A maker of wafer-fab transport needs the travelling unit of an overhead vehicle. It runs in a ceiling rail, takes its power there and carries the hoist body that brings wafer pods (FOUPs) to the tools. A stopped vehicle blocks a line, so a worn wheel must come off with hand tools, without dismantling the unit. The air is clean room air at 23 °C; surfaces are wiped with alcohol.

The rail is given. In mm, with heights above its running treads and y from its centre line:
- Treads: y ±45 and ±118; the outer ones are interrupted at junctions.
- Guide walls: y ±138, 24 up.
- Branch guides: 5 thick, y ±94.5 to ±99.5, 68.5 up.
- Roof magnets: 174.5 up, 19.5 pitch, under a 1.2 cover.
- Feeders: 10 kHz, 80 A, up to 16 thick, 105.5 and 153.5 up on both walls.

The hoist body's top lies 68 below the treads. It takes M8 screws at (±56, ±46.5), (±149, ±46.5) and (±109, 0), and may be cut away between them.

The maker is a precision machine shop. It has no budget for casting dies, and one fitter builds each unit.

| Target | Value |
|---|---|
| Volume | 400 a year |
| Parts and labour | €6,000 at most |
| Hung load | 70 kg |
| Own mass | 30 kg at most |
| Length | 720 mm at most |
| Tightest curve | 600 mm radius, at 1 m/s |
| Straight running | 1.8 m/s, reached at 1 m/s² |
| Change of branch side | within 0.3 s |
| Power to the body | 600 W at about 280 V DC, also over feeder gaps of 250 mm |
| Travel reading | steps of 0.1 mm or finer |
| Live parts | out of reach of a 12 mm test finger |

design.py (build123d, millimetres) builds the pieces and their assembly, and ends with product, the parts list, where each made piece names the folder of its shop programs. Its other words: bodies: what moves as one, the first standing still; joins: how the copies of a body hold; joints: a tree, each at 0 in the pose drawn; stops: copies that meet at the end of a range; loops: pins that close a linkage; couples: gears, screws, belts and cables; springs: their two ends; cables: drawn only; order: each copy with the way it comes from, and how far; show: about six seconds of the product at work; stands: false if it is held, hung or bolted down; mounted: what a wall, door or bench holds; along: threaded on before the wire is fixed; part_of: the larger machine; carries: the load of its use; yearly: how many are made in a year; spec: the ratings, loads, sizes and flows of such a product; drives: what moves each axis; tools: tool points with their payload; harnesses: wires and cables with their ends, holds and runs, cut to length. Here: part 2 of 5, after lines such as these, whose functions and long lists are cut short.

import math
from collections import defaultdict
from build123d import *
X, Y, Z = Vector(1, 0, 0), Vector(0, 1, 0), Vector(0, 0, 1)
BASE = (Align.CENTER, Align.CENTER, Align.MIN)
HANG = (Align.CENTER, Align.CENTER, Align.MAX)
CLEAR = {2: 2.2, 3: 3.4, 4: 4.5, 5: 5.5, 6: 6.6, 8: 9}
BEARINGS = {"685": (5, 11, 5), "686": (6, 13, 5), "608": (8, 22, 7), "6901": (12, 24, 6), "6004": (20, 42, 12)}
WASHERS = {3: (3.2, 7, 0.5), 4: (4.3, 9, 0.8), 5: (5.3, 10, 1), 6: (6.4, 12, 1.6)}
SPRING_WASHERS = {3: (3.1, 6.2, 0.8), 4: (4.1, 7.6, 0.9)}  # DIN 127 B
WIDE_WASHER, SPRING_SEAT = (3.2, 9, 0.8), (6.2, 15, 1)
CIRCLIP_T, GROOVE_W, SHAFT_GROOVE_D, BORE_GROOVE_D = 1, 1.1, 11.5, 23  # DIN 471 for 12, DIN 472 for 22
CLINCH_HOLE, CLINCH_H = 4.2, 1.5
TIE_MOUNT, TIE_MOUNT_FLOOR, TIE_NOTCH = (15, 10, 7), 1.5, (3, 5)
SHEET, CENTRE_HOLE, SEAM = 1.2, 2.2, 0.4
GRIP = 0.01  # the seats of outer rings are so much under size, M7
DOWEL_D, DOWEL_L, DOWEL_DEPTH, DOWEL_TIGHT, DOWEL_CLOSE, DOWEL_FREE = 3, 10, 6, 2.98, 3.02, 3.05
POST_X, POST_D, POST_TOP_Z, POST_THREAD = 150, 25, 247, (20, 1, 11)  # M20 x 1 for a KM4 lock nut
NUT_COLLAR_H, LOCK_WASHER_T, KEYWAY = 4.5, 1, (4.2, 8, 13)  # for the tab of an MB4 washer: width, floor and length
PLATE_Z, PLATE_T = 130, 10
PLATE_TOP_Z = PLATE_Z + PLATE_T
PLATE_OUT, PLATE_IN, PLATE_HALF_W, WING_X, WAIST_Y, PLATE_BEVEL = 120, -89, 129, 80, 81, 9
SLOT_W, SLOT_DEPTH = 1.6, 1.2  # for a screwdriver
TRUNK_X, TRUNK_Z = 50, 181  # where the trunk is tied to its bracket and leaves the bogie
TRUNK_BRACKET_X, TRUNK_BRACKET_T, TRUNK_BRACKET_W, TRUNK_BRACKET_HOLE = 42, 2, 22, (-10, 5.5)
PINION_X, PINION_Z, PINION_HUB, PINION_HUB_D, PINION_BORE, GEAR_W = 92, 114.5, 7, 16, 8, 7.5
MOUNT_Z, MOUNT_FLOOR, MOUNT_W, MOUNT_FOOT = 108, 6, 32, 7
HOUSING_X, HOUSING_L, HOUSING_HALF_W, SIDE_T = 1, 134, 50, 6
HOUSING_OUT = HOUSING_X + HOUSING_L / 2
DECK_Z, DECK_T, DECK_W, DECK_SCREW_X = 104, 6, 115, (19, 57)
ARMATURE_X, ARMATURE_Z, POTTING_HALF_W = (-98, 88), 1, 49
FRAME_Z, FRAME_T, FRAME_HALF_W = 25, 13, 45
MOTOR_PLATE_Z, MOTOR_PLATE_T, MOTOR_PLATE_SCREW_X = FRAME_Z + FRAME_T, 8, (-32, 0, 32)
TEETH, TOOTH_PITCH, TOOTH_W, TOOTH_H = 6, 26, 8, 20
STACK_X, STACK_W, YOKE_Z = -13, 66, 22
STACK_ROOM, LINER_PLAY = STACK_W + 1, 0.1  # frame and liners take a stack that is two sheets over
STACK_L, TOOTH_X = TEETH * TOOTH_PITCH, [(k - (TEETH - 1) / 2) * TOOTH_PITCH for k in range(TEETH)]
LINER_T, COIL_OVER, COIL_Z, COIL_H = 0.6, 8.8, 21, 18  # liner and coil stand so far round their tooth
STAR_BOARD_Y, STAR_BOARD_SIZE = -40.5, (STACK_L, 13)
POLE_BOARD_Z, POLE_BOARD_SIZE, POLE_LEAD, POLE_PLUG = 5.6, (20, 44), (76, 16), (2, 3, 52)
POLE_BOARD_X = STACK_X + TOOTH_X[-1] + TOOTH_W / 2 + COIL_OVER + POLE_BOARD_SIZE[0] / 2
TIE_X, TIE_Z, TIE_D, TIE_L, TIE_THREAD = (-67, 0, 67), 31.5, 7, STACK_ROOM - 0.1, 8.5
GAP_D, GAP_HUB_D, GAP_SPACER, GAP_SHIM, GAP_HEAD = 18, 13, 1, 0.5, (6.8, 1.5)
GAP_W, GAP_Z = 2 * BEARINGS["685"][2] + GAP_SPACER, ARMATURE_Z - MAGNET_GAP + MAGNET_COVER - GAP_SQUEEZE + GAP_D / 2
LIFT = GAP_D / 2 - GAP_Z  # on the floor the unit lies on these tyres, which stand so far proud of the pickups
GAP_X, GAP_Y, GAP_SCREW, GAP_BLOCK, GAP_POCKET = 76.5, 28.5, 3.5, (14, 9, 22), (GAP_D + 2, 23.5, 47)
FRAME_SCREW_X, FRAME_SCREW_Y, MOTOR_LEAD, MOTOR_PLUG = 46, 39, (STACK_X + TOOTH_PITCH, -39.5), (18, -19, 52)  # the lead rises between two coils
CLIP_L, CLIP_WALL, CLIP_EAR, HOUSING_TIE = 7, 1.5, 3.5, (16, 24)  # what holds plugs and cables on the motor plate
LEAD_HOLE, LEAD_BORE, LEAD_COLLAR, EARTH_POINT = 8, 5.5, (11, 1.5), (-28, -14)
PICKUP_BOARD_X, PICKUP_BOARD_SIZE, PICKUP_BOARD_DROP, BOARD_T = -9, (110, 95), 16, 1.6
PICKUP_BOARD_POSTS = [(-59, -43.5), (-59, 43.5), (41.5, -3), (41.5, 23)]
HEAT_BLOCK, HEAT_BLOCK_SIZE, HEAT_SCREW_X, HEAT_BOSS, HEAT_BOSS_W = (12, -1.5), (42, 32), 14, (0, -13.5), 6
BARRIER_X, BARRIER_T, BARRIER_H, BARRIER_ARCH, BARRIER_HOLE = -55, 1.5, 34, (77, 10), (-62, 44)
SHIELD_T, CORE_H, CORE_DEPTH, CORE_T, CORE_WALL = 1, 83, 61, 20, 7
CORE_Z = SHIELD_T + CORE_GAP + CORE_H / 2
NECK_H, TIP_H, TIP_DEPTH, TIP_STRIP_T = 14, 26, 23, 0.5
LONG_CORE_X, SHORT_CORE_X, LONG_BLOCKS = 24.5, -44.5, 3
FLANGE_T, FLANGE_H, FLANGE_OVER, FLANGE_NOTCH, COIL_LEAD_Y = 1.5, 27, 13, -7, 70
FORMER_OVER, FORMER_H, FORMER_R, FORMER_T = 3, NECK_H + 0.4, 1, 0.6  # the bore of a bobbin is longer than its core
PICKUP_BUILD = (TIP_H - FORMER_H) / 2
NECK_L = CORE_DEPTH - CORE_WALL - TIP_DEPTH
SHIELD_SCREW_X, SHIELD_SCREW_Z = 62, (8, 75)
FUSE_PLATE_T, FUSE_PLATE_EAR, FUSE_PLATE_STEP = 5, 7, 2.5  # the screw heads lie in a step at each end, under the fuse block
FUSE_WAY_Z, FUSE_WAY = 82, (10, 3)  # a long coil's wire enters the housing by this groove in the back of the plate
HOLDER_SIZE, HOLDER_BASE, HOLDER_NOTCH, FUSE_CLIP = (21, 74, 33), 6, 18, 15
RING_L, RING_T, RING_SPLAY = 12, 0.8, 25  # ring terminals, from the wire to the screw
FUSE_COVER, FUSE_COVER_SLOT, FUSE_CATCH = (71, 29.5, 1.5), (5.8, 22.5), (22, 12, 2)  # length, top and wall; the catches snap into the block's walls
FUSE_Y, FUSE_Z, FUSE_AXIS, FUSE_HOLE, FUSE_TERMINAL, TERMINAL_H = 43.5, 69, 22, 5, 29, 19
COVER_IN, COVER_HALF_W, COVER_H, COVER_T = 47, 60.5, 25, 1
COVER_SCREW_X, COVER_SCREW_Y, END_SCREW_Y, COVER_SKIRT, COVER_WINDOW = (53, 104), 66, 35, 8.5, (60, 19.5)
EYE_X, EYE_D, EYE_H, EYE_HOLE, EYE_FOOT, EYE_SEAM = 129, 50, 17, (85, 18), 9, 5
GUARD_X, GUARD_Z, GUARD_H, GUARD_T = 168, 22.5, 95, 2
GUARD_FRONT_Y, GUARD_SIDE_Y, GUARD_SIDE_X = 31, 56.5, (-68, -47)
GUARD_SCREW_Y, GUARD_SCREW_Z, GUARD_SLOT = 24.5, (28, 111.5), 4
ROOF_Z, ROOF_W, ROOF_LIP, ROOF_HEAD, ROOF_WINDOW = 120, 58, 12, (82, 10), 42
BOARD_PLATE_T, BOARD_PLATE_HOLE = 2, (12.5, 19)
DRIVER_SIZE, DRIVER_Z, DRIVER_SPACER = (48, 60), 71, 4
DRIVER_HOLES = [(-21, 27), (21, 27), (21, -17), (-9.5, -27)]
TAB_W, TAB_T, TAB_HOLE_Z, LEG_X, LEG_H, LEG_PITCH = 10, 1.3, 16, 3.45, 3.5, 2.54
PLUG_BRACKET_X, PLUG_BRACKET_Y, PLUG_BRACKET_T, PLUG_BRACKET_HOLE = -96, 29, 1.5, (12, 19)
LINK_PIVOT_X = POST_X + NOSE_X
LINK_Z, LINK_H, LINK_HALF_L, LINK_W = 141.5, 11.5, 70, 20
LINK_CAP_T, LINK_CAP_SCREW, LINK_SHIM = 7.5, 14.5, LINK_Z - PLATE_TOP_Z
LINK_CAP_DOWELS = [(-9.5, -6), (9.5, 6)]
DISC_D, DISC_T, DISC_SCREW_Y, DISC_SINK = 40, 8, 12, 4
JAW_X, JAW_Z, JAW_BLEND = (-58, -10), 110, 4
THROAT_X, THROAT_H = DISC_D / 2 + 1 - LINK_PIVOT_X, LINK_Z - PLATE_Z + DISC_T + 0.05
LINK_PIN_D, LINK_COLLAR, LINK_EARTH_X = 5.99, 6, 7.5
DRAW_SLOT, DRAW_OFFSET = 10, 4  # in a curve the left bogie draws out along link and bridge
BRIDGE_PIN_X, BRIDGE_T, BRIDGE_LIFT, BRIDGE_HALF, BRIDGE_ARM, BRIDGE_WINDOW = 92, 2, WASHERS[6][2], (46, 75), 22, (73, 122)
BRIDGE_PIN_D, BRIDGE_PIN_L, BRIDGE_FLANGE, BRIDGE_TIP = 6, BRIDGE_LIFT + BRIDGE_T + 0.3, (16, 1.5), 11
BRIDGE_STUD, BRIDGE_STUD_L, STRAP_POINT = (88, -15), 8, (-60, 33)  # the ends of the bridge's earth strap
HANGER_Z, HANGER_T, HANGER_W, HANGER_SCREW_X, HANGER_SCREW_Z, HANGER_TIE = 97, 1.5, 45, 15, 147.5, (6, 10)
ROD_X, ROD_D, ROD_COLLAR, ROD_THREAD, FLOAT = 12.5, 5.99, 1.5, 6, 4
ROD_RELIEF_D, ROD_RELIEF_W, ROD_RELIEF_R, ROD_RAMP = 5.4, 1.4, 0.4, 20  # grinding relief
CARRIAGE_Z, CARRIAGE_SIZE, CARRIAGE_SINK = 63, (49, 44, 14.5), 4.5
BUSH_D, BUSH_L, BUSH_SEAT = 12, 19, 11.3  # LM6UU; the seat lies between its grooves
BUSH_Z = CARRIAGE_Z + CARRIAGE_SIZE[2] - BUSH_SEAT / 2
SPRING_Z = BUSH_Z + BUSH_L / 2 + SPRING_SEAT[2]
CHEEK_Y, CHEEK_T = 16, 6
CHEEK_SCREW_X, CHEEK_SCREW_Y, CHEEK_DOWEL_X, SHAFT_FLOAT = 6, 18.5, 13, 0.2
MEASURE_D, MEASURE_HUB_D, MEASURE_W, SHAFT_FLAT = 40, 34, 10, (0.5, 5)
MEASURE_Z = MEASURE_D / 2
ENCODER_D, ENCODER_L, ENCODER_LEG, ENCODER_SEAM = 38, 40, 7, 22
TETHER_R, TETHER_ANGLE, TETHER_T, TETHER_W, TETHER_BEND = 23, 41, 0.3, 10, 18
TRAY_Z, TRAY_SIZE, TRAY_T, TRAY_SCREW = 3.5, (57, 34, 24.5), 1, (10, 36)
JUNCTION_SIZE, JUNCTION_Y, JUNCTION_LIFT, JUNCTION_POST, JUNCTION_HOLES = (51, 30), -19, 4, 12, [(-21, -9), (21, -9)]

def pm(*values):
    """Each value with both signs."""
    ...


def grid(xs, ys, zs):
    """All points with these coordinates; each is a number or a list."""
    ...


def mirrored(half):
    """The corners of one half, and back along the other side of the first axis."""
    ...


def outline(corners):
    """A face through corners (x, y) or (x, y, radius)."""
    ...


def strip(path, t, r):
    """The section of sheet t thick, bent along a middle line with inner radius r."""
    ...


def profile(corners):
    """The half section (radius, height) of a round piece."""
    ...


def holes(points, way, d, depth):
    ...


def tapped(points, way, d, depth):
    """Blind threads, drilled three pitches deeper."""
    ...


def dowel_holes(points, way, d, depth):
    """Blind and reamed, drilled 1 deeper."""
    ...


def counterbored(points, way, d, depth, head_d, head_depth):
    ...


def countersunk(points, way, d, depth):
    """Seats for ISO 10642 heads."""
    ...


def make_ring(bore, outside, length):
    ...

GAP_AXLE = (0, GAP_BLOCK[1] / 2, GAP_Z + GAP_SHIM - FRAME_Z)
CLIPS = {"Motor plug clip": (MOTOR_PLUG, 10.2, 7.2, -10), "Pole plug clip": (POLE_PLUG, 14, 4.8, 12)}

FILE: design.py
def make_motor_plate():
    with BuildPart() as part:
        with Locations((HOUSING_X, 0, 0)):
            Box(HOUSING_L, 2 * HOUSING_HALF_W, MOTOR_PLATE_T, align=BASE)
        countersunk(grid(pm(FRAME_SCREW_X), pm(FRAME_SCREW_Y), MOTOR_PLATE_T), -Z, 4, MOTOR_PLATE_T)
        holes([(*MOTOR_LEAD, 0)], Z, LEAD_HOLE + 0.5, MOTOR_PLATE_T)
        holes([(*STRAP_POINT, 0), (*EARTH_POINT, 0)], Z, 4, MOTOR_PLATE_T)
        holes([(BRIDGE_PIN_X - POST_X, 0, 0), (*HOUSING_TIE, 0), *((x, y + ear, 0) for (x, y, _), *_, ear in CLIPS.values())], Z, 3, MOTOR_PLATE_T)
        holes(grid(BARRIER_HOLE[0], pm(BARRIER_HOLE[1]), 0), Z, 3, MOTOR_PLATE_T)
        for s in pm(1):
            tapped(grid([HOUSING_X + x for x in MOTOR_PLATE_SCREW_X], s * HOUSING_HALF_W, MOTOR_PLATE_T / 2), -s * Y, 4, 11)
        tapped(grid(HOUSING_OUT, pm(FUSE_Y), MOTOR_PLATE_T / 2), -X, 3, 7)
    return part.part


def make_armature_frame():
    with BuildPart() as part:
        with BuildSketch():
            add(outline(mirrored([(x, FRAME_HALF_W, 2) for x in ARMATURE_X])))
            with Locations((STACK_X, 0)):
                RectangleRounded(STACK_L + 7, STACK_ROOM, 3.5, mode=Mode.SUBTRACT)
        extrude(amount=FRAME_T)
        with Locations((HOUSING_OUT + 1.5, 0, FRAME_T / 2)):
            Box(20, 2 * FRAME_HALF_W, FRAME_T, align=(Align.MIN, Align.CENTER, Align.MIN), mode=Mode.SUBTRACT)
        holes(grid([STACK_X + x for x in TIE_X], -FRAME_HALF_W, TIE_Z - FRAME_Z), Y, CLEAR[4], 2 * FRAME_HALF_W)
        holes(grid(pm(FRAME_SCREW_X), pm(FRAME_SCREW_Y), 0), Z, 4, FRAME_T)
        holes([(*MOTOR_LEAD, 0), (*POLE_LEAD, 0)], Z, LEAD_HOLE, FRAME_T)
        holes(grid([GAP_X + x for x in pm(GAP_SCREW)], pm(GAP_Y), 0), Z, CLEAR[3], FRAME_T)
        tapped(grid(ARMATURE_X[1], pm(GUARD_SCREW_Y), GUARD_SCREW_Z[0] - FRAME_Z), -X, 3, 7)
    return part.part


def make_gap_block():
    """Carries a gap roller on its +y side; origin between its screws, under its shim"""
    with BuildPart() as part:
        Box(*GAP_BLOCK, align=HANG)
        holes([GAP_AXLE], -Y, 5, GAP_BLOCK[1])
        tapped(grid(pm(GAP_SCREW), 0, 0), -Z, 3, 7)
    return part.part


def make_gap_shim():
    """Its thickness is chosen in the master rail, in steps of 0.05"""
    with BuildPart() as part:
        with BuildSketch():
            RectangleRounded(*GAP_BLOCK[:2], 1)
        extrude(amount=GAP_SHIM)
        holes(grid(pm(GAP_SCREW), 0, 0), Z, CLEAR[3], GAP_SHIM)
    return part.part


def make_gap_hub():
    """Origin in its middle, on the shoulder between the two bearings"""
    r, half, shoulder = (BEARINGS["685"][1] - GRIP) / 2, GAP_W / 2, GAP_SPACER / 2
    with BuildPart() as part:
        revolve(profile(mirrored([(r - 0.6, shoulder), (r, shoulder), (r, half - 0.3), (r + 0.3, half), (GAP_HUB_D / 2, half)])))
    return part.part


def make_lead_bush(length):
    """Lines the way of a lead out of the resin, which locks its collar under the frame; origin on the collar"""
    r, bore, (collar, t) = LEAD_HOLE / 2, LEAD_BORE / 2, LEAD_COLLAR
    with BuildPart() as part:
        revolve(profile([(bore, -length), (r - 0.1, -length), (r - 0.1, -7), (r + 0.04, -6), (r + 0.04, 0), (collar / 2, 0), (collar / 2, t), (bore, t)]))
    return part.part


def make_stack():
    """Laminations of the linear motor; origin in the middle of the yoke's underside"""
    with BuildPart() as part:
        with BuildSketch(Plane.XZ):
            Rectangle(STACK_L, MOTOR_PLATE_Z - YOKE_Z, align=(Align.CENTER, Align.MIN))
            with GridLocations(TOOTH_PITCH, 0, TEETH, 1):
                Rectangle(TOOTH_W, TOOTH_H, align=(Align.CENTER, Align.MAX))
            with Locations(*grid(TIE_X, TIE_Z - YOKE_Z, 0)):
                Circle(TIE_D / 2 + 0.05, mode=Mode.SUBTRACT)
        extrude(amount=STACK_W / 2, both=True)
    return part.part


def make_tie_pin():
    with BuildPart() as part:
        Cylinder(TIE_D / 2, TIE_L)
        for s in pm(1):
            tapped([(0, 0, s * TIE_L / 2)], -s * Z, 4, TIE_THREAD)
    return part.part


def round_tooth(over, teeth=1, mode=Mode.ADD):
    """What lies within a distance of so many teeth."""
    RectangleRounded((teeth - 1) * TOOTH_PITCH + TOOTH_W + 2 * over, STACK_ROOM + 2 * (over - LINER_PLAY), over, mode=mode)


def make_tooth_liner():
    """Aramid paper, wound to a sleeve on which the coil is wound."""
    with BuildPart() as part:
        with BuildSketch():
            round_tooth(LINER_T)
            Rectangle(TOOTH_W + 2 * LINER_PLAY, STACK_ROOM, mode=Mode.SUBTRACT)
        extrude(amount=-TOOTH_H)
    return part.part


def make_armature_coil():
    with BuildPart() as part:
        with BuildSketch():
            round_tooth(COIL_OVER)
            round_tooth(LINER_T, mode=Mode.SUBTRACT)
        extrude(amount=-COIL_H)
    return part.part


def make_potting():
    """Origin on the post's axis, level with the pickups' lower faces."""
    with BuildPart() as part:
        extrude(Plane.XY.offset(ARMATURE_Z) * outline(mirrored([(x, POTTING_HALF_W, 5) for x in ARMATURE_X])), FRAME_Z - ARMATURE_Z)
        fillet(part.edges().group_by(Axis.Z)[0], 1)
        with Locations((STACK_X, 0, YOKE_Z)):
            Box(STACK_L, STACK_W, FRAME_Z - YOKE_Z, align=BASE, mode=Mode.SUBTRACT)
        with BuildSketch(Plane.XY.offset(YOKE_Z)), Locations(*grid([STACK_X + x for x in TOOTH_X], 0, 0)):
            round_tooth(LINER_T)
        extrude(amount=-TOOTH_H, mode=Mode.SUBTRACT)
        with BuildSketch(Plane.XY.offset(COIL_Z)), Locations((STACK_X, 0)):  # one room for the six coils
            round_tooth(COIL_OVER, TEETH)
        extrude(amount=-COIL_H, mode=Mode.SUBTRACT)
        with Locations((STACK_X, STAR_BOARD_Y, COIL_Z)):
            Box(*STAR_BOARD_SIZE, BOARD_T, align=BASE, mode=Mode.SUBTRACT)
        with Locations((POLE_BOARD_X, 0, POLE_BOARD_Z)):  # one room for the board and its chips
            Box(*POLE_BOARD_SIZE, BOARD_T + 1.4, align=HANG, mode=Mode.SUBTRACT)
        length, near, far = GAP_POCKET
        with BuildSketch(), Locations(*grid(GAP_X, pm((near + far) / 2), 0)):
            RectangleRounded(length, far - near, 1.5)
        extrude(amount=FRAME_Z, mode=Mode.SUBTRACT)
        holes([(*MOTOR_LEAD, FRAME_Z), (*POLE_LEAD, FRAME_Z)], -Z, *LEAD_COLLAR)
    return part.part


def make_board(size, screws, d):
    with BuildPart() as part:
        Box(*size, BOARD_T, align=BASE)
        holes([(x, y, 0) for x, y in screws], Z, d, BOARD_T)
    return part.part


def make_pickup_board():
    return make_board(PICKUP_BOARD_SIZE, [(x - PICKUP_BOARD_X, -y) for x, y in (*PICKUP_BOARD_POSTS, HEAT_BOSS)], 3.2)


def make_driver_board():
    return make_board(DRIVER_SIZE, DRIVER_HOLES, 2.2)


def make_junction_board():
    return make_board(JUNCTION_SIZE, JUNCTION_HOLES, 3.2)


def make_potted_board(size):
    """Star board and pole board, which lie in the armature's resin."""
    with BuildPart() as part:
        Box(*size, BOARD_T, align=BASE)
    return part.part


# ---------------------------------------------------------------- pickups: y points to the feeders, z = 0 is the centre limb


def make_shield():
    half, reach = CORE_Z - SHIELD_T / 2, SHIELD_T + CORE_DEPTH
    with BuildPart() as part:
        extrude(Plane.YZ * strip([(reach, half), (SHIELD_T / 2, half), (SHIELD_T / 2, -half), (reach, -half)], SHIELD_T, SHIELD_T),
                CORE_T / 2 - SHORT_CORE_X, both=True)
        with BuildSketch(Plane.XZ):
            RectangleRounded(HOUSING_L, CORE_H - 2, 2)
        extrude(amount=-SHIELD_T)
        holes(grid(pm(SHIELD_SCREW_X), 0, [z - CORE_Z for z in SHIELD_SCREW_Z]), Y, CLEAR[4], SHIELD_T)
    return part.part


def make_e_core():
    half = CORE_H / 2
    with BuildPart() as part:
        extrude(Plane.YZ * outline(mirrored([(0, half - 1.5), (1.5, half), (CORE_DEPTH, half), (CORE_DEPTH, half - CORE_WALL),
                                             (CORE_WALL, half - CORE_WALL, 1), (CORE_WALL, NECK_H / 2), (CORE_WALL + NECK_L, NECK_H / 2)])),
                CORE_T / 2, both=True)
        chamfer(part.faces().group_by(Axis.Y)[-1].edges().filter_by(Axis.Z), 0.4)
    return part.part


def make_pole_tip():
    with BuildPart() as part:
        Box(CORE_T, TIP_DEPTH, TIP_H, align=(Align.CENTER, Align.MIN, Align.CENTER))
        chamfer(part.faces().filter_by(Axis.X).edges(), 0.4)
    return part.part


def round_neck(blocks, over, mode=Mode.ADD):
    """What lies within a distance of a bobbin's bore."""
    RectangleRounded(blocks * CORE_T + 2 * (FORMER_OVER + over), FORMER_H + 2 * over, FORMER_R + over, mode=mode)


def make_coil_former(blocks):
    """Glass cloth and resin, wound to a tube that passes through both flanges and keeps the winding off the ferrite."""
    with BuildPart() as part:
        with BuildSketch():
            round_neck(blocks, FORMER_T)
            round_neck(blocks, 0, Mode.SUBTRACT)
        extrude(amount=NECK_L)
    return part.part


def make_coil_flange(blocks):
    with BuildPart() as part:
        with BuildSketch():
            RectangleRounded(blocks * CORE_T + 2 * FLANGE_OVER, FLANGE_H, 8)
            round_neck(blocks, FORMER_T, Mode.SUBTRACT)
            with Locations(*grid(pm(blocks * CORE_T / 2 + FLANGE_OVER), FLANGE_NOTCH, 0)):
                SlotOverall(8, 2.5, mode=Mode.SUBTRACT)
        extrude(amount=FLANGE_T)
    return part.part


def make_pickup_coil(blocks):
    with BuildPart() as part:
        with BuildSketch():
            round_neck(blocks, PICKUP_BUILD)
            round_neck(blocks, FORMER_T, Mode.SUBTRACT)
        extrude(amount=NECK_L - 2 * FLANGE_T)
    return part.part


def make_tip_strip():
    """Guards the edge of the ferrite. It lies in the working flux, so it is an insulator."""
    with BuildPart() as part:
        with BuildSketch():
            RectangleRounded(LONG_BLOCKS * CORE_T, CORE_WALL + 0.5, 1)
        extrude(amount=TIP_STRIP_T)
    return part.part


# ---------------------------------------------------------------- outer ends

FUSE_PLATE_SCREW_Z = (MOTOR_PLATE_Z + MOTOR_PLATE_T / 2, DECK_Z + DECK_T / 2)


def make_fuse_plate():
    """Lies on its back, with y up and its origin behind the middle of the fuse."""
    (low, high), width = (z - FUSE_Z for z in FUSE_PLATE_SCREW_Z), HOLDER_SIZE[0]
    with BuildPart() as part:
        with Locations((0, (low + high) / 2)):
            Box(width, high - low + FUSE_PLATE_EAR, FUSE_PLATE_T, align=BASE)
        with Locations(*grid(0, (low, high), FUSE_PLATE_T)):
            Box(width, FUSE_PLATE_EAR, FUSE_PLATE_STEP, align=HANG, mode=Mode.SUBTRACT)
        with Locations((0, FUSE_WAY_Z - FUSE_Z)):
            Box(width, *FUSE_WAY, align=BASE, mode=Mode.SUBTRACT)
        holes(grid(0, (low, high), 0), Z, CLEAR[3], FUSE_PLATE_T)
        holes(grid(0, pm(FUSE_HOLE), 0), Z, 3, FUSE_PLATE_T)
    return part.part


def make_fuse_holder():
    """Open block for a 10 x 38 cartridge, which lies along y."""
    width, length, height = HOLDER_SIZE
    with BuildPart() as part:
        Box(width, length, height, align=BASE)
        chamfer(part.edges().filter_by(Axis.X).group_by(Axis.Z)[-1], 5)
        with Locations((0, 0, height)):
            Box(width, HOLDER_NOTCH, HOLDER_NOTCH, align=HANG, mode=Mode.SUBTRACT)
            Box(width - 4, length, height - HOLDER_BASE, align=HANG, mode=Mode.SUBTRACT)
        with Locations(*grid(0, pm(FUSE_CLIP), 0)):
            Box(12, 8, FUSE_AXIS + 2, align=BASE)
        holes([(0, -20, FUSE_AXIS)], Y, 10.3, 40)
        with Locations(*grid(0, pm(FUSE_TERMINAL), 0)):
            Box(10, 9, TERMINAL_H, align=BASE)
        holes(grid(0, pm(FUSE_TERMINAL), TERMINAL_H), -Z, 4, 8)
        holes(grid(0, pm(FUSE_HOLE), 0), Z, CLEAR[3], HOLDER_BASE)
        holes(grid(-width / 2, pm(FUSE_CATCH[0]), FUSE_CATCH[1]), X, FUSE_CATCH[2] + 0.2, width)  # for the cover's catches
    return part.part


def make_fuse():
    with BuildPart() as part:
        revolve(profile(mirrored([(0, 19), (5.15, 19), (5.15, 9.5), (4.9, 9.5)])))
    return part.part


def make_fuse_cover():
    """Keeps fingers off fuse and terminals; origin as the holder's. The wires leave through the slots on its +x side."""
    (length, top, t), (slot, high), (y, z, d) = FUSE_COVER, FUSE_COVER_SLOT, FUSE_CATCH
    width = HOLDER_SIZE[0] - 4.1
    with BuildPart() as part:
        with BuildSketch(Plane.XY.offset(HOLDER_BASE)):
            RectangleRounded(width, length, 3)
        extrude(amount=top - HOLDER_BASE)
        with Locations(*grid(0, pm(y), z)):
            Cylinder(d / 2, width + 0.7, rotation=(0, 90, 0))
        with BuildSketch(Plane.XY.offset(HOLDER_BASE)):
            RectangleRounded(width - 2 * t, length - 2 * t, 2)
        extrude(amount=top - t - HOLDER_BASE, mode=Mode.SUBTRACT)
        with Locations((0, 0, HOLDER_BASE)):
            Box(slot, length, high - HOLDER_BASE, align=(Align.MIN, Align.CENTER, Align.MIN), mode=Mode.SUBTRACT)
    return part.part


def make_cover():
    """Origin on the top edge of the bogie plate's outer end."""
    t, top, side = COVER_T, COVER_H - COVER_T / 2, COVER_HALF_W - COVER_T / 2
    relief, (wide, high) = 2.5 * t, COVER_WINDOW
    hat = [(COVER_SCREW_Y + 4.5, t / 2), (side, t / 2), (side, top)]
    with BuildPart() as part:
        extrude(Plane.YZ.offset(-t) * strip(hat + [(-y, z) for y, z in reversed(hat)], t, t), PLATE_OUT - t - COVER_IN, dir=-X)
        extrude(Plane.XZ * strip([(-5, top), (t / 2, top), (t / 2, 0)], t, t), COVER_HALF_W - relief, both=True)
        extrude(Plane.YZ * outline([(-COVER_HALF_W, -COVER_SKIRT, 2), (COVER_HALF_W, -COVER_SKIRT, 2),
                                    (COVER_HALF_W, COVER_H - relief), (-COVER_HALF_W, COVER_H - relief)]), t)
        extrude(Plane.YZ * outline([(-wide / 2, -0.5), (wide / 2, -0.5), (wide / 2, high, 3), (-wide / 2, high, 3)]), t, mode=Mode.SUBTRACT)
        with BuildSketch(Plane.XY.offset(COVER_H)), Locations((COVER_IN - PLATE_OUT, 0)):
            RectangleRounded(40, 48, 8)  # the trunk's way out
        extrude(amount=-t, mode=Mode.SUBTRACT)
        holes(grid([x - PLATE_OUT for x in COVER_SCREW_X], pm(COVER_SCREW_Y), 0), Z, CLEAR[3], t)
        holes(grid(0, pm(END_SCREW_Y), -PLATE_T / 2), X, CLEAR[3], t)
    return part.part


def make_obstacle_sensor():
    """Origin under the middle of its round window."""
    with BuildPart() as part:
        with Locations((0, 0, 1.5)):
            Cylinder(EYE_D / 2, EYE_H - 1, align=BASE)
        fillet(part.edges().filter_by(GeomType.CIRCLE), 2)
        with Locations((0, 0, EYE_SEAM)):  # between window and base
            add(make_ring(EYE_D - 2 * SEAM, EYE_D, SEAM), mode=Mode.SUBTRACT)
        extrude(outline(mirrored([(-10, 23), (EYE_HOLE[0] - EYE_X - 7, 23, 3)])), EYE_H)
        counterbored(grid(EYE_HOLE[0] - EYE_X, pm(EYE_HOLE[1]), EYE_H), -Z, 3, EYE_H, 6.5, EYE_H - EYE_FOOT)
    return part.part


def make_guard_bracket():
    """Origin between the screws that hold it on the cover."""
    level = PLATE_Z + PLATE_T / 2
    lip, roof = GUARD_X - PLATE_OUT - COVER_T - SHEET / 2, ROOF_Z - SHEET / 2 - level
    with BuildPart() as part:
        extrude(Plane.XZ * strip([(SHEET / 2, 0), (SHEET / 2, roof), (lip, roof), (lip, roof - ROOF_LIP)], SHEET, SHEET), ROOF_W / 2, both=True)
        with BuildSketch(Plane.YZ) as head:
            with Locations((0, -0.5)):
                Rectangle(*ROOF_HEAD)
            chamfer(head.vertices(), 1.5)
        extrude(amount=SHEET)
        with Locations((0, 0, -4)):
            Box(12, ROOF_WINDOW, 14, align=HANG, mode=Mode.SUBTRACT)
        with BuildSketch(Plane.YZ), Locations(*grid(pm(END_SCREW_Y), ROOF_HEAD[1] / 2, 0)):
            SlotCenterToCenter(ROOF_HEAD[1], CLEAR[3], rotation=90)
        extrude(amount=SHEET, mode=Mode.SUBTRACT)
        holes(grid(lip - SHEET / 2, pm(GUARD_SCREW_Y), GUARD_SCREW_Z[1] - level), X, CLINCH_HOLE, SHEET)
    return part.part


def make_guard():
    """Origin at the foot of the front's inner face."""
    with BuildPart() as part:
        extrude(strip(mirrored([*((x, GUARD_SIDE_Y) for x in GUARD_SIDE_X), (GUARD_T / 2, GUARD_FRONT_Y)]), GUARD_T, GUARD_T), GUARD_H)
        holes(grid(0, pm(GUARD_SCREW_Y), GUARD_SCREW_Z[0] - GUARD_Z), X, 4, GUARD_T)
        with BuildSketch(Plane.YZ), Locations(*grid(pm(GUARD_SCREW_Y), GUARD_SCREW_Z[1] - GUARD_Z - GUARD_SLOT / 2, 0)):
            SlotCenterToCenter(GUARD_SLOT, 4, rotation=90)
        extrude(amount=GUARD_T, mode=Mode.SUBTRACT)
    return part.part


def make_board_plate():
    """Origin between the screws that hold it on the motor mount."""
    t, level, face = BOARD_PLATE_T, MOUNT_Z + MOUNT_FLOOR, PLATE_OUT - PINION_X - BOARD_PLATE_HOLE[0]
    foot = DRIVER_Z - DRIVER_SIZE[1] / 2 - 2 - level
    with BuildPart() as part:
        extrude(Plane.XZ * strip([(-3.5, t / 2), (face - t / 2, t / 2), (face - t / 2, foot)], t, t), DRIVER_SIZE[0] / 2, both=True)
        holes(grid(0, pm(BOARD_PLATE_HOLE[1]), 0), Z, CLEAR[3], t)
        holes([(face, y, DRIVER_Z + z - level) for y, z in DRIVER_HOLES], -X, 2, t)
    return part.part

def make_trunk_bracket():
    """Stands behind the trunk, whose tie lies in the notches; origin under the upright"""
    t, (x, y), level = TRUNK_BRACKET_T, TRUNK_BRACKET_HOLE, TRUNK_Z - PLATE_TOP_Z
    with BuildPart() as part:
        extrude(Plane.XZ * strip([(x - 6, t / 2), (0, t / 2), (0, level + 5.5)], t, t), TRUNK_BRACKET_W / 2, both=True)
        fillet(part.edges().filter_by(Axis.X).group_by(Axis.Z)[-1], 2)
        with BuildSketch(Plane.YZ), Locations(*grid(pm(TRUNK_BRACKET_W / 2), level, 0)):
            RectangleRounded(*TIE_NOTCH, 1)
        extrude(amount=t, both=True, mode=Mode.SUBTRACT)
        holes(grid(x, pm(y), 0), Z, CLEAR[4], t)
    return part.part


def make_plug_bracket():
    t = PLUG_BRACKET_T
    with BuildPart() as part:
        extrude(Plane.XZ * strip([(PLUG_BRACKET_HOLE[1] + 4.5, t / 2), (0, t / 2), (0, -43)], t, t), 6, both=True)
        holes(grid(PLUG_BRACKET_HOLE, 0, 0), Z, CLEAR[3], t)
        holes(grid(-t / 2, 0, (-37, -28)), X, 4, t)  # for cable ties
    return part.part


# ---------------------------------------------------------------- centre link, cable bridge and encoder

LINK_DOWELS = [(LINK_PIVOT_X + x, y, 0) for x, y in LINK_CAP_DOWELS]


def make_link():
    """Origin in the middle of the bar's underside. The jaw bears on the slide disc against the encoder springs."""
    jaw, slide, throat, (tip, back) = JAW_Z - LINK_Z, -THROAT_H, THROAT_X, JAW_X
    _, seat_d, seat_w = BEARINGS["686"]
    with BuildPart() as part:
        extrude(Plane.XZ * outline([(-LINK_HALF_L, 0), (-LINK_HALF_L, LINK_H), (LINK_HALF_L, LINK_H), (LINK_HALF_L, 0), (back, 0, JAW_BLEND),
                                    (back, jaw), (tip, jaw), (tip, slide), (throat, slide), (throat, 0)]), LINK_W / 2, both=True)
        upright = part.edges().filter_by(Axis.Z).group_by(Axis.X)
        fillet(upright[1], 8)
        upright = part.edges().filter_by(Axis.Z).group_by(Axis.X)
        chamfer(upright[0] + upright[-1], 3)
        with BuildSketch(), Locations((-LINK_PIVOT_X - DRAW_OFFSET, 0)):
            SlotCenterToCenter(DRAW_SLOT, seat_d + 0.15)
        extrude(amount=LINK_H, mode=Mode.SUBTRACT)
        holes([(LINK_PIVOT_X, 0, 0)], Z, seat_d - 2, LINK_H)
        holes([(LINK_PIVOT_X, 0, 0)], Z, seat_d - GRIP, seat_w)
        holes(grid([LINK_PIVOT_X + x for x in pm(LINK_CAP_SCREW)], 0, 0), Z, 4, LINK_H)
        holes(LINK_DOWELS, Z, DOWEL_TIGHT, LINK_H)
        holes(grid(pm(HANGER_SCREW_X), -LINK_W / 2, HANGER_SCREW_Z - LINK_Z), Y, 3, LINK_W)
        holes([(LINK_EARTH_X, 0, 0)], Z, 3, LINK_H)
    return part.part


def make_link_cap():
    _, seat_d, seat_w = BEARINGS["686"]
    with BuildPart() as part:
        Box(2 * (LINK_HALF_L - LINK_PIVOT_X), LINK_W, LINK_CAP_T, align=BASE)
        chamfer(part.edges().filter_by(Axis.Z), 3)
        holes([(0, 0, 0)], Z, seat_d - 2, LINK_CAP_T)
        holes([(0, 0, LINK_CAP_T)], -Z, seat_d - GRIP, seat_w)
        holes(grid(pm(LINK_CAP_SCREW), 0, 0), Z, CLEAR[4], LINK_CAP_T)
        holes([(x, y, 0) for x, y in LINK_CAP_DOWELS], Z, DOWEL_CLOSE, LINK_CAP_T)
    return part.part


LINK_NUT_Z = LINK_Z + LINK_H + LINK_CAP_T + WASHERS[5][2]
LINK_PIN_THREAD, LINK_STUD_THREAD = (22, 7), 8  # lengths of M5


def make_link_pin(d=LINK_PIN_D):
    """A stud with M5 at both ends; origin level with the nose's underside."""
    def threaded(start, length, s):
        return [(r, start + s * z) for r, z in ((d / 2, -1.4), (1.9, -1.4), (1.9, 0), (2.5, 0), (2.5, length - 0.6), (1.9, length), (0, length))]

    with BuildPart() as part:
        revolve(profile(threaded(-LINK_COLLAR, LINK_PIN_THREAD[0], -1)[::-1] + threaded(LINK_NUT_Z - PLATE_Z, LINK_PIN_THREAD[1], 1)))
    return part.part


# Diameter and length of the bearings' seat, and of the head
STUDS = {"Link stud": (BEARINGS["686"][0], LINK_SHIM + BEARINGS["686"][2], 8, 3), "Gap stud": (BEARINGS["685"][0], GAP_SPACER + GAP_W, *GAP_HEAD)}


def make_bearing_stud(d, seat, head_d, head_h):
    """Carries the roller in the link's slot, or a gap roller; origin on the face that it screws into"""
    end, top = -LINK_STUD_THREAD - 1, seat + head_h
    with BuildPart() as part:
        revolve(profile([(0, end), (1.9, end), (2.5, end + 0.6), (2.5, -1), (1.9, -1), (1.9, 0.4), (d / 2, 0.4), (d / 2, seat),
                         (head_d / 2, seat), (head_d / 2, top), (0, top)]))
        with Locations((0, 0, top)):
            Box(head_d, SLOT_W, SLOT_DEPTH, align=HANG, mode=Mode.SUBTRACT)
    return part.part


def make_slide_disc():
    with BuildPart() as part:
        Cylinder(DISC_D / 2, DISC_T, align=BASE)
        chamfer(part.edges().sort_by(Axis.Z)[0], 0.5)
        counterbored(grid(0, pm(DISC_SCREW_Y), 0), Z, 3, DISC_T, 6.5, DISC_SINK)
    return part.part


def make_cable_bridge():
    """It turns on the right pin, and its fork slides on the left one."""
    side, eye = [(BRIDGE_PIN_X + BRIDGE_TIP, 10, 4), (BRIDGE_PIN_X - 7, BRIDGE_ARM, 4), (BRIDGE_HALF[0], BRIDGE_ARM, 6), (*BRIDGE_HALF, 4)], BRIDGE_PIN_D + 0.4
    with BuildPart() as part:
        with BuildSketch():
            add(outline(mirrored(side + [(-x, y, r) for x, y, r in reversed(side)])))
            RectangleRounded(*BRIDGE_WINDOW, 4, mode=Mode.SUBTRACT)
            with Locations((BRIDGE_PIN_X, 0)):
                Circle(eye / 2, mode=Mode.SUBTRACT)
            with Locations((-BRIDGE_PIN_X - BRIDGE_TIP / 2, 0)):
                SlotCenterToCenter(BRIDGE_TIP + 2, eye, mode=Mode.SUBTRACT)
        extrude(amount=BRIDGE_T)
        holes([(*BRIDGE_STUD, 0)], Z, 3, BRIDGE_T)
    return part.part


def make_bridge_pin():
    """A bush that is screwed down on the motor plate. In the rail the bridge hangs on its flange"""
    bore, r, (flange, t) = CLEAR[3] / 2, BRIDGE_PIN_D / 2, BRIDGE_FLANGE
    with BuildPart() as part:
        revolve(profile([(bore, 0), (r, 0), (r, BRIDGE_PIN_L), (flange / 2 - 0.5, BRIDGE_PIN_L), (flange / 2, BRIDGE_PIN_L + 0.5),
                         (flange / 2, BRIDGE_PIN_L + t), (bore, BRIDGE_PIN_L + t)]))
    return part.part


def make_hanger(lift):
    """Origin between the rods. The feet of the two hangers lie on each other; the inner one is lifted."""
    leg, foot, top = (LINK_W + HANGER_T) / 2, lift + HANGER_T / 2, LINK_Z + LINK_H - HANGER_Z
    with BuildPart() as part:
        extrude(Plane.YZ * strip([(leg, top), (leg, foot), (-7, foot)], HANGER_T, HANGER_T), HANGER_W / 2, both=True)
        holes(grid(pm(ROD_X), 0, lift), Z, CLEAR[4], HANGER_T)
        holes(grid(pm(HANGER_SCREW_X), LINK_W / 2, HANGER_SCREW_Z - HANGER_Z), Y, CLEAR[3], HANGER_T)
        if lift:
            holes(grid([x - HANGER_TIE[0] for x in pm(3.5)], LINK_W / 2, HANGER_TIE[1]), Y, 3.4, HANGER_T)  # for the cable tie
    return part.part


ROD_STOP, ROD_END = SPRING_Z + FLOAT - HANGER_Z, BUSH_Z - BUSH_L / 2 - FLOAT - HANGER_Z


def make_guide_rod(d=ROD_D):
    """Origin on its top face. The shoulder stops the carriage one way, a washer on the end the other.
    The relief under the shoulder runs out in a ramp, which leads the spring seat back onto the race."""
    ramp = [(size / 2, ROD_STOP - ROD_RELIEF_W + (ROD_D - size) / 2 / math.tan(math.radians(ROD_RAMP))) for size in (ROD_RELIEF_D, d)]
    with BuildPart() as part:
        revolve(profile([(0, 0), (6, 0), (6, -ROD_COLLAR), (3.7, -ROD_COLLAR, 0.5), (3.7, ROD_STOP), (ROD_RELIEF_D / 2, ROD_STOP, ROD_RELIEF_R),
                         *ramp, (d / 2, ROD_END + d / 2 - 2.6), (2.6, ROD_END), (0, ROD_END)]))
        tapped([(0, 0, 0)], -Z, 4, ROD_THREAD)
        tapped([(0, 0, ROD_END)], Z, 3, ROD_THREAD)
    return part.part


CHEEK_DOWELS = grid(pm(CHEEK_DOWEL_X), pm(CHEEK_Y + CHEEK_T / 2), 0)


def make_carriage():
    height = CARRIAGE_SIZE[2]
    with BuildPart() as part:
        Box(*CARRIAGE_SIZE, align=BASE)
        chamfer(part.edges().filter_by(Axis.Z), 1)
        holes(grid(pm(ROD_X), 0, 0), Z, BUSH_D - GRIP, height)
        holes(grid(pm(ROD_X), 0, 0), Z, 20, height - BUSH_SEAT)  # room for the lower circlips
        counterbored(grid(pm(CHEEK_SCREW_X), pm(CHEEK_SCREW_Y), height), -Z, 3, height, 6, CARRIAGE_SINK)
        dowel_holes(CHEEK_DOWELS, Z, DOWEL_TIGHT, DOWEL_DEPTH + 1)
    return part.part


def make_ball_bush():
    r, groove, seat = BUSH_D / 2, SHAFT_GROOVE_D / 2, BUSH_SEAT / 2
    with BuildPart() as part:
        revolve(profile(mirrored([(3.02, BUSH_L / 2), (r, BUSH_L / 2), (r, seat + GROOVE_W), (groove, seat + GROOVE_W), (groove, seat), (r, seat)])))
    return part.part


ENCODER_EARS = [(r * math.cos(math.radians(TETHER_ANGLE)), r * math.sin(math.radians(TETHER_ANGLE))) for r in pm(TETHER_R)]


def make_cheek(encoder):
    """Origin on the shaft's axis, on the inner face; the outer face looks to +y and takes the encoder, or else the tray."""
    half, top = 21.5 if encoder else 16.5, CARRIAGE_Z - MEASURE_Z
    foot = -18.5 if encoder else -14
    _, seat_d, seat_w = BEARINGS["686"]
    with BuildPart() as part:
        extrude(Plane.XZ * outline([(-half, top), (half, top), (half, foot, 2), (-half, foot, 2)]), CHEEK_T, dir=Y)
        holes([(0, 0, 0)], Y, seat_d - 2, CHEEK_T)
        holes([(0, 0, 0)], Y, seat_d - GRIP, seat_w)
        tapped(grid(pm(CHEEK_SCREW_X), CHEEK_SCREW_Y - CHEEK_Y, top), -Z, 3, 7)
        dowel_holes(grid(pm(CHEEK_DOWEL_X), CHEEK_T / 2, top), -Z, DOWEL_FREE, 5)
        holes([(x, 0, z) for x, z in ENCODER_EARS] if encoder else grid(pm(TRAY_SCREW[0]), 0, TRAY_SCREW[1] - MEASURE_Z), Y, 3, CHEEK_T)
    return part.part


ENCODER_COLLAR_Y = CHEEK_Y + CHEEK_T + ENCODER_LEG / 2
MEASURE_SCREW_Y = MEASURE_W / 2 + 3.5
SHAFT_FLATS = [(4, 0, MEASURE_SCREW_Y), (3, 0, ENCODER_COLLAR_Y)]


def make_measuring_shaft():
    near, far, shoulder = -CHEEK_Y - BEARINGS["686"][2], CHEEK_Y + CHEEK_T + 20, SHAFT_FLOAT - CHEEK_Y
    with BuildPart() as part:
        revolve(profile([(0, near), (2.6, near), (3, near + 0.4), (3, shoulder), (3.99, shoulder), (3.99, CHEEK_Y), (3, CHEEK_Y),
                         (3, far - 0.4), (2.6, far), (0, far)]))
        with Locations(*SHAFT_FLATS):
            Box(2 * SHAFT_FLAT[0], 8, SHAFT_FLAT[1], mode=Mode.SUBTRACT)
    return part.part


def make_measuring_hub():
    half = MEASURE_W / 2
    with BuildPart() as part:
        revolve(profile([(4, -half), (MEASURE_HUB_D / 2, -half), (MEASURE_HUB_D / 2, half), (8, half), (8, half + 7), (4, half + 7)]))
        holes([(0, 0, MEASURE_SCREW_Y)], X, 3, 8)
    return part.part


def make_encoder_case():
    """Origin on the axis, on the cheek; the axis is y."""
    with BuildPart() as part:
        with BuildSketch(Plane.XZ.offset(-ENCODER_LEG)):
            Circle(ENCODER_D / 2)
        extrude(amount=ENCODER_LEG - ENCODER_L)
        fillet(part.edges().sort_by(Axis.Y)[-1], 1)
        with Locations(Plane.XZ.offset(-ENCODER_SEAM)):  # between body and cap
            add(make_ring(ENCODER_D - 2 * SEAM, ENCODER_D, SEAM), mode=Mode.SUBTRACT)
        holes([(0, 0, 0)], Y, 10.06, 26)
    return part.part


def make_encoder_tether():
    """The plate spring on the encoder's face. It keeps the case from turning, and lets it follow the shaft; origin on the axis, on the cheek."""
    t = TETHER_T
    wing = [(TETHER_R + 3.5, t / 2), (TETHER_BEND, t / 2), (TETHER_BEND, ENCODER_LEG - t / 2)]
    with BuildPart() as part:
        extrude(Plane.XZ * strip(wing + [(-x, z) for x, z in reversed(wing)], t, 4 * t), ENCODER_D / 2, both=True)
        with BuildSketch():
            Circle(ENCODER_D / 2 - 4)
            SlotOverall(2 * wing[0][0], TETHER_W)
            Circle(7.5, mode=Mode.SUBTRACT)
        extrude(amount=ENCODER_LEG, mode=Mode.INTERSECT)
        holes(grid(pm(TETHER_R), 0, 0), Z, CLEAR[3], t)
    return part.part


def make_encoder_shaft():
    with BuildPart() as part:
        revolve(profile([(3.01, 0.5), (6.5, 0.5), (6.5, ENCODER_LEG - 0.05), (5, ENCODER_LEG - 0.05), (5, 25.95), (0, 25.95), (0, 22), (3.01, 22)]))
        holes([(0, 0, ENCODER_LEG / 2)], X, 3, 7)
    return part.part


def make_tray():
    """Origin at the foot of the back's outer face; the tray reaches to -y."""
    (width, depth, height), t = TRAY_SIZE, TRAY_T
    side = (width - t) / 2
    with BuildPart() as part:
        extrude(Plane.XZ.offset(2.5) * strip([(-side, height), (-side, t / 2), (side, t / 2), (side, height)], t, t), depth - 2.5, dir=-Y)
        fillet(part.edges().filter_by(Axis.X).group_by(Axis.Z)[-1], 3)
        extrude(Plane.YZ * strip([(-5, t / 2), (-t / 2, t / 2), (-t / 2, TRAY_SCREW[1] + 6 - TRAY_Z)], t, t), side - 2, both=True)
        holes(grid(pm(TRAY_SCREW[0]), 0, TRAY_SCREW[1] - TRAY_Z), -Y, CLEAR[3], t)
        holes([(x, y + JUNCTION_Y, 0) for x, y in JUNCTION_HOLES], Z, CLINCH_HOLE, t)
    return part.part


# ---------------------------------------------------------------- standard parts


def make_screw(kind, d, length):
    """Cap, Pan, Countersunk or Set screw."""
    r, tip = d / 2, 0.12 * d
    shank = [(0, -length), (r - tip, -length), (r, tip - length)]
    cap, (pan, dome) = {3: 2.75, 4: 3.5, 5: 4.25, 6: 5}.get(d), {2: (2, 1.6), 3: (2.8, 2.4)}.get(d, (4, 3.1))
    with BuildPart() as part:
        if kind == "Pan":
            revolve(profile(shank + [(r, 0), (pan, 0), (pan, dome, 0.6 * dome), (0, dome)]))
            with BuildSketch(Plane.XY.offset(dome)):
                Rectangle(d, d / 4)
                Rectangle(d / 4, d)
            extrude(amount=-dome / 2, mode=Mode.SUBTRACT)
        else:
            head = {"Cap": [(r, 0), (cap, 0), (cap, 0.9 * d), (0.9 * cap, d), (0, d)],
                    "Countersunk": [(r, -0.62 * d), (1.12 * d, 0), (0, 0)], "Set": [(r, 0), (0, 0)]}[kind]
            revolve(profile(shank + head))
            with BuildSketch(Plane.XY.offset(head[-1][1])):
                RegularPolygon({"Cap": 0.4, "Countersunk": 0.32, "Set": 0.25}[kind] * d, 6, major_radius=False)
            extrude(amount=-0.5 * d, mode=Mode.SUBTRACT)
    return part.part


def make_nut(d, flats, height):
    with BuildPart() as part:
        with BuildSketch():
            RegularPolygon(flats / 2, 6, major_radius=False)
        extrude(amount=height)
        revolve(profile([(d / 2, 0), (flats / 2 - 0.1, 0), (0.6 * flats, 0.07 * flats), (0.6 * flats, height - 0.07 * flats),
                         (flats / 2 - 0.1, height), (d / 2, height)]), mode=Mode.INTERSECT)
    return part.part


def make_stop_nut(d, flats, height):
    """ISO 7040, with its nylon insert over the hexagon."""
    with BuildPart() as part:
        add(make_nut(d, flats, height))
        revolve(profile([(d / 2, height), (0.47 * flats, height), (0.4 * flats, height + 0.3 * d), (d / 2, height + 0.3 * d)]))
    return part.part


def make_lock_nut():
    """KM4, M20 x 1."""
    with BuildPart() as part:
        revolve(profile([(10, 0), (13, 0), (16, 1.7), (16, 6), (10, 6)]))
        with PolarLocations(16, 4, start_angle=45):
            Box(4, 4, 6, align=BASE, mode=Mode.SUBTRACT)
    return part.part


def make_lock_washer():
    """MB4."""
    with BuildPart() as part:
        with BuildSketch():
            Circle(14)
            with PolarLocations(15, 11):
                Rectangle(6, 4)
            Circle(10.05, mode=Mode.SUBTRACT)
            with Locations((KEYWAY[1] + 0.5, 0)):
                Rectangle(3, 4, align=(Align.MIN, Align.CENTER))
        extrude(amount=LOCK_WASHER_T)
    return part.part


def make_spring_washer(d):
    """DIN 127 B, pressed flat from twice this height."""
    bore, outside, t = SPRING_WASHERS[d]
    with BuildPart() as part:
        add(make_ring(bore, outside, t))
        Box(outside, 0.4, t, align=(Align.MIN, Align.CENTER, Align.MIN), mode=Mode.SUBTRACT)
    return part.part


def make_bearing_ring(size, outer):
    bore, outside, width = BEARINGS[size]
    race, rim = (bore + share * (outside - bore) for share in (0.32, 0.75))
    with BuildPart() as part:
        add(make_ring(race + 0.1, outside, width) if outer else make_ring(bore, race, width))
        if outer:  # the seals lie below its faces
            holes([(0, 0, 0)], Z, rim, 0.3)
            holes([(0, 0, width)], -Z, rim, 0.3)
    return part.part


def make_dowel(d, length):
    with BuildPart() as part:
        Cylinder(d / 2, length, align=BASE)
        chamfer(part.edges().filter_by(GeomType.CIRCLE), 0.4)
    return part.part


def make_circlip():
    """DIN 471, 12 x 1."""
    with BuildPart() as part:
        with BuildSketch():
            with Locations((0, 0.4)):
                Circle(7.5)
            with Locations(*grid(pm(2.2), -7, 0)):
                Circle(1.8)
                Circle(0.85, mode=Mode.SUBTRACT)
            Circle(SHAFT_GROOVE_D / 2, mode=Mode.SUBTRACT)
            Rectangle(1, 10, align=(Align.CENTER, Align.MAX), mode=Mode.SUBTRACT)
        extrude(amount=CIRCLIP_T)
    return part.part


def make_bore_circlip():
    """DIN 472, 22 x 1."""
    with BuildPart() as part:
        with BuildSketch():
            Circle(BORE_GROOVE_D / 2)
            with Locations((0, -0.5)):
                Circle(9.5, mode=Mode.SUBTRACT)
            Rectangle(7, BORE_GROOVE_D, align=(Align.CENTER, Align.MAX), mode=Mode.SUBTRACT)
            with Locations(*grid(pm(4), -8.2, 0)):
                Circle(1.9)
                Circle(1, mode=Mode.SUBTRACT)
        extrude(amount=CIRCLIP_T)
    return part.part


def make_standoff(length):
    """Hexagon spacer, M3 male and female."""
    with BuildPart() as part:
        with BuildSketch():
            RegularPolygon(2.75, 6, major_radius=False)
        extrude(amount=length)
        Cylinder(1.5, 6, align=HANG)
        holes([(0, 0, length)], -Z, 3, 8)
    return part.part


def make_plug(width, height, length, ways, pitch):
    """Crimp housing with its latch; the wires enter at z = 0."""
    with BuildPart() as part:
        Box(width, height, length, align=BASE)
        latch = [(0, 1), (1.4, 0.9), (2.6, 0.1), (1.6, 0.1), (0.8, 0.7), (0, 0.7)]
        extrude(Plane.YZ * outline([(height / 2 + y, length * z) for y, z in latch]), 1.7, both=True)
        with GridLocations(pitch, pitch, *ways), Locations((0, 0, length)):
            Box(0.65 * pitch, 0.65 * pitch, length / 2, align=HANG, mode=Mode.SUBTRACT)
    return part.part


def make_ring_terminal():
    """Insulated, for M4; the wire enters at z = 0."""
    with BuildPart() as part:
        revolve(profile([(0, 0), (2.6, 0), (2.6, 3), (2, 4), (2, RING_L - 6.5), (0, RING_L - 6.5)]))
        with BuildSketch(Plane.XZ), Locations((0, RING_L)):
            Circle(4)
            Rectangle(3.4, 7, align=(Align.CENTER, Align.MAX))
            Circle(2.15, mode=Mode.SUBTRACT)
        extrude(amount=RING_T / 2, both=True)
    return part.part


def make_transistor_tab():
    """Tab and legs of an upright TO-220; origin on the board under the tab's back."""
    with BuildPart() as part:
        with BuildSketch(Plane.YZ), Locations((0, TAB_HOLE_Z)):
            with Locations((0, 2.8)):
                Rectangle(TAB_W, TAB_HOLE_Z + 2.8 - LEG_H, align=(Align.CENTER, Align.MAX))
            Circle(1.8, mode=Mode.SUBTRACT)
        extrude(amount=TAB_T)
        with Locations((0, 0, LEG_H + 1.5)):
            Box(LEG_X + 0.25, 3 * LEG_PITCH, 1, align=(Align.MIN, Align.CENTER, Align.CENTER))
        with Locations((LEG_X, 0, 0)), GridLocations(0, LEG_PITCH, 1, 3):
            Box(0.5, 1.4, LEG_H + 1, align=BASE)
    return part.part


def make_transistor_case():
    with BuildPart() as part:
        with Locations((TAB_T, 0, LEG_H)):
            Box(3.2, TAB_W, 9, align=(Align.MIN, Align.CENTER, Align.MIN))
        add(make_transistor_tab(), mode=Mode.SUBTRACT)
    return part.part


def make_tie_mount():
    """Screwed saddle for a cable tie; the cable lies along x."""
    with BuildPart() as part:
        Box(*TIE_MOUNT, align=BASE)
        fillet(part.edges().filter_by(Axis.Z), 1.5)
        with Locations((0, 0, 4)):
            Box(4, TIE_MOUNT[1], 1.6, align=BASE, mode=Mode.SUBTRACT)
        counterbored([(0, 0, TIE_MOUNT[2])], -Z, 3, TIE_MOUNT[2], 6, TIE_MOUNT[2] - TIE_MOUNT_FLOOR)
    return part.part


def make_plug_clip(middle, width, height, ear):
    """Screwed clip into which a plug pair snaps; origin on its underside, below the plugs, which lie along x."""
    level = middle[2] - MOTOR_PLATE_Z - MOTOR_PLATE_T
    with BuildPart() as part:
        with BuildSketch(Plane.YZ):
            Rectangle(width + 2 * CLIP_WALL, level + height / 2 + CLIP_WALL, align=(Align.CENTER, Align.MIN))
            with Locations((ear, CLIP_WALL / 2)):
                Rectangle(2 * CLIP_EAR, CLIP_WALL)
            with Locations((0, level)):
                Rectangle(width, height, mode=Mode.SUBTRACT)
            with Locations((0, level + (height + CLIP_WALL) / 2)):
                Trapezoid(width + 0.6, CLIP_WALL, 60, rotation=180, mode=Mode.SUBTRACT)
        extrude(amount=CLIP_L / 2, both=True)
        holes([(0, ear, 0)], Z, CLEAR[3], CLIP_WALL)
    return part.part


def make_clinch_stud():
    with BuildPart() as part:
        Cylinder(1.5, BRIDGE_STUD_L, align=BASE)
        chamfer(part.edges().sort_by(Axis.Z)[-1], 0.35)
    return part.part


def make_clinch_nut():
    with BuildPart() as part:
        revolve(profile([(1.5, -0.9), (2.1, -0.9), (2.1, 0), (3.15, 0), (3.15, CLINCH_H), (1.5, CLINCH_H)]))
    return part.part


# ---------------------------------------------------------------- where each copy sits, what it moves with, and when it goes on

PLACES, BODIES, JOINS, JOINTS, STOPS, COUPLES, DRIVES = defaultdict(list), defaultdict(list, beam=[]), [], [], [], [], []
TERMINALS, WIRED = {}, {}  # the screws that wires end under, and those after which wires are laid
ROLLING = {}  # degrees that each wheel and roller turns for 1 mm of travel


def copies(piece, body, *places):
    """Places copies of a piece on a body, and gives their names."""
    names = [f"{piece}-{len(PLACES[piece]) + k + 1}" for k in range(len(places))]
    PLACES[piece] += places
    BODIES[body] += names
    return names


def on(body, piece):
    """The copies of a piece that a body carries."""
    return [name for name in BODIES[body] if name.rpartition("-")[0] == piece]


def toward(frame, way=Z):
    """A direction of the frame, in the product."""
    return [round(v, 6) for v in (frame * Pos(way)).position - frame.position]


def spot(frame, *point):
    """A point of the frame, in the product."""
    return [round(v, 3) for v in (Pos(0, 0, LIFT) * frame * Pos(*(point or (0, 0, 0)))).position]


def facing(frame, points, way):
    """Places at points of the frame, each with its z along way."""
    return [frame * Plane(p, x_dir=Y if way.X else X, z_dir=way).location for p in points]


def put(names, frame=Location(), way=Z, travel=40):
    return {"put": names, "from": toward(frame, way), "travel": travel}


def group(name, steps, frame=Location(), way=Z, travel=40):
    """Steps done aside, and the step that fits what they give."""
    return [{"group": name, "steps": steps}, put(["@" + name], frame, way, travel)]


def join(how, first, second):
    JOINS.extend([a, b, how] for a in first for b in second)


def screws(size, body, frame, points, way, washer=None, sprung=False):
    """Steps for screws whose heads look along way, each on its washer. A spring washer locks those that are sprung, clean room thread locker the others."""
    seats, steps = facing(frame, points, way), []
    if washer:
        steps.append(put(copies(washer, body, *seats), frame, way, 5))
        seats = [s * Pos(0, 0, WIDE_WASHER[2] if "Wide" in washer else WASHERS[int(washer[-1])][2]) for s in seats]
    if sprung:
        d = int(size.split("x")[0][-1])
        steps.append(put(copies(f"Spring washer M{d}", body, *seats), frame, way, 5))
        seats = [s * Pos(0, 0, SPRING_WASHERS[d][2]) for s in seats]
    return steps + [put(copies(size.replace(" ", " screw "), body, *seats), frame, way, int(size.split("x")[1]) + 6)]


def dowels(body, frame, points, way, into=None):
    """The step that presses dowels into the face that looks along way, of the bogie plate unless another piece is named."""
    pins = copies("Dowel", body, *(seat * Pos(0, 0, -DOWEL_DEPTH) for seat in facing(frame, points, way)))
    join("press", pins, into or on(body, f"{body.capitalize()} plate"))
    return [put(pins, frame, way, 20)]
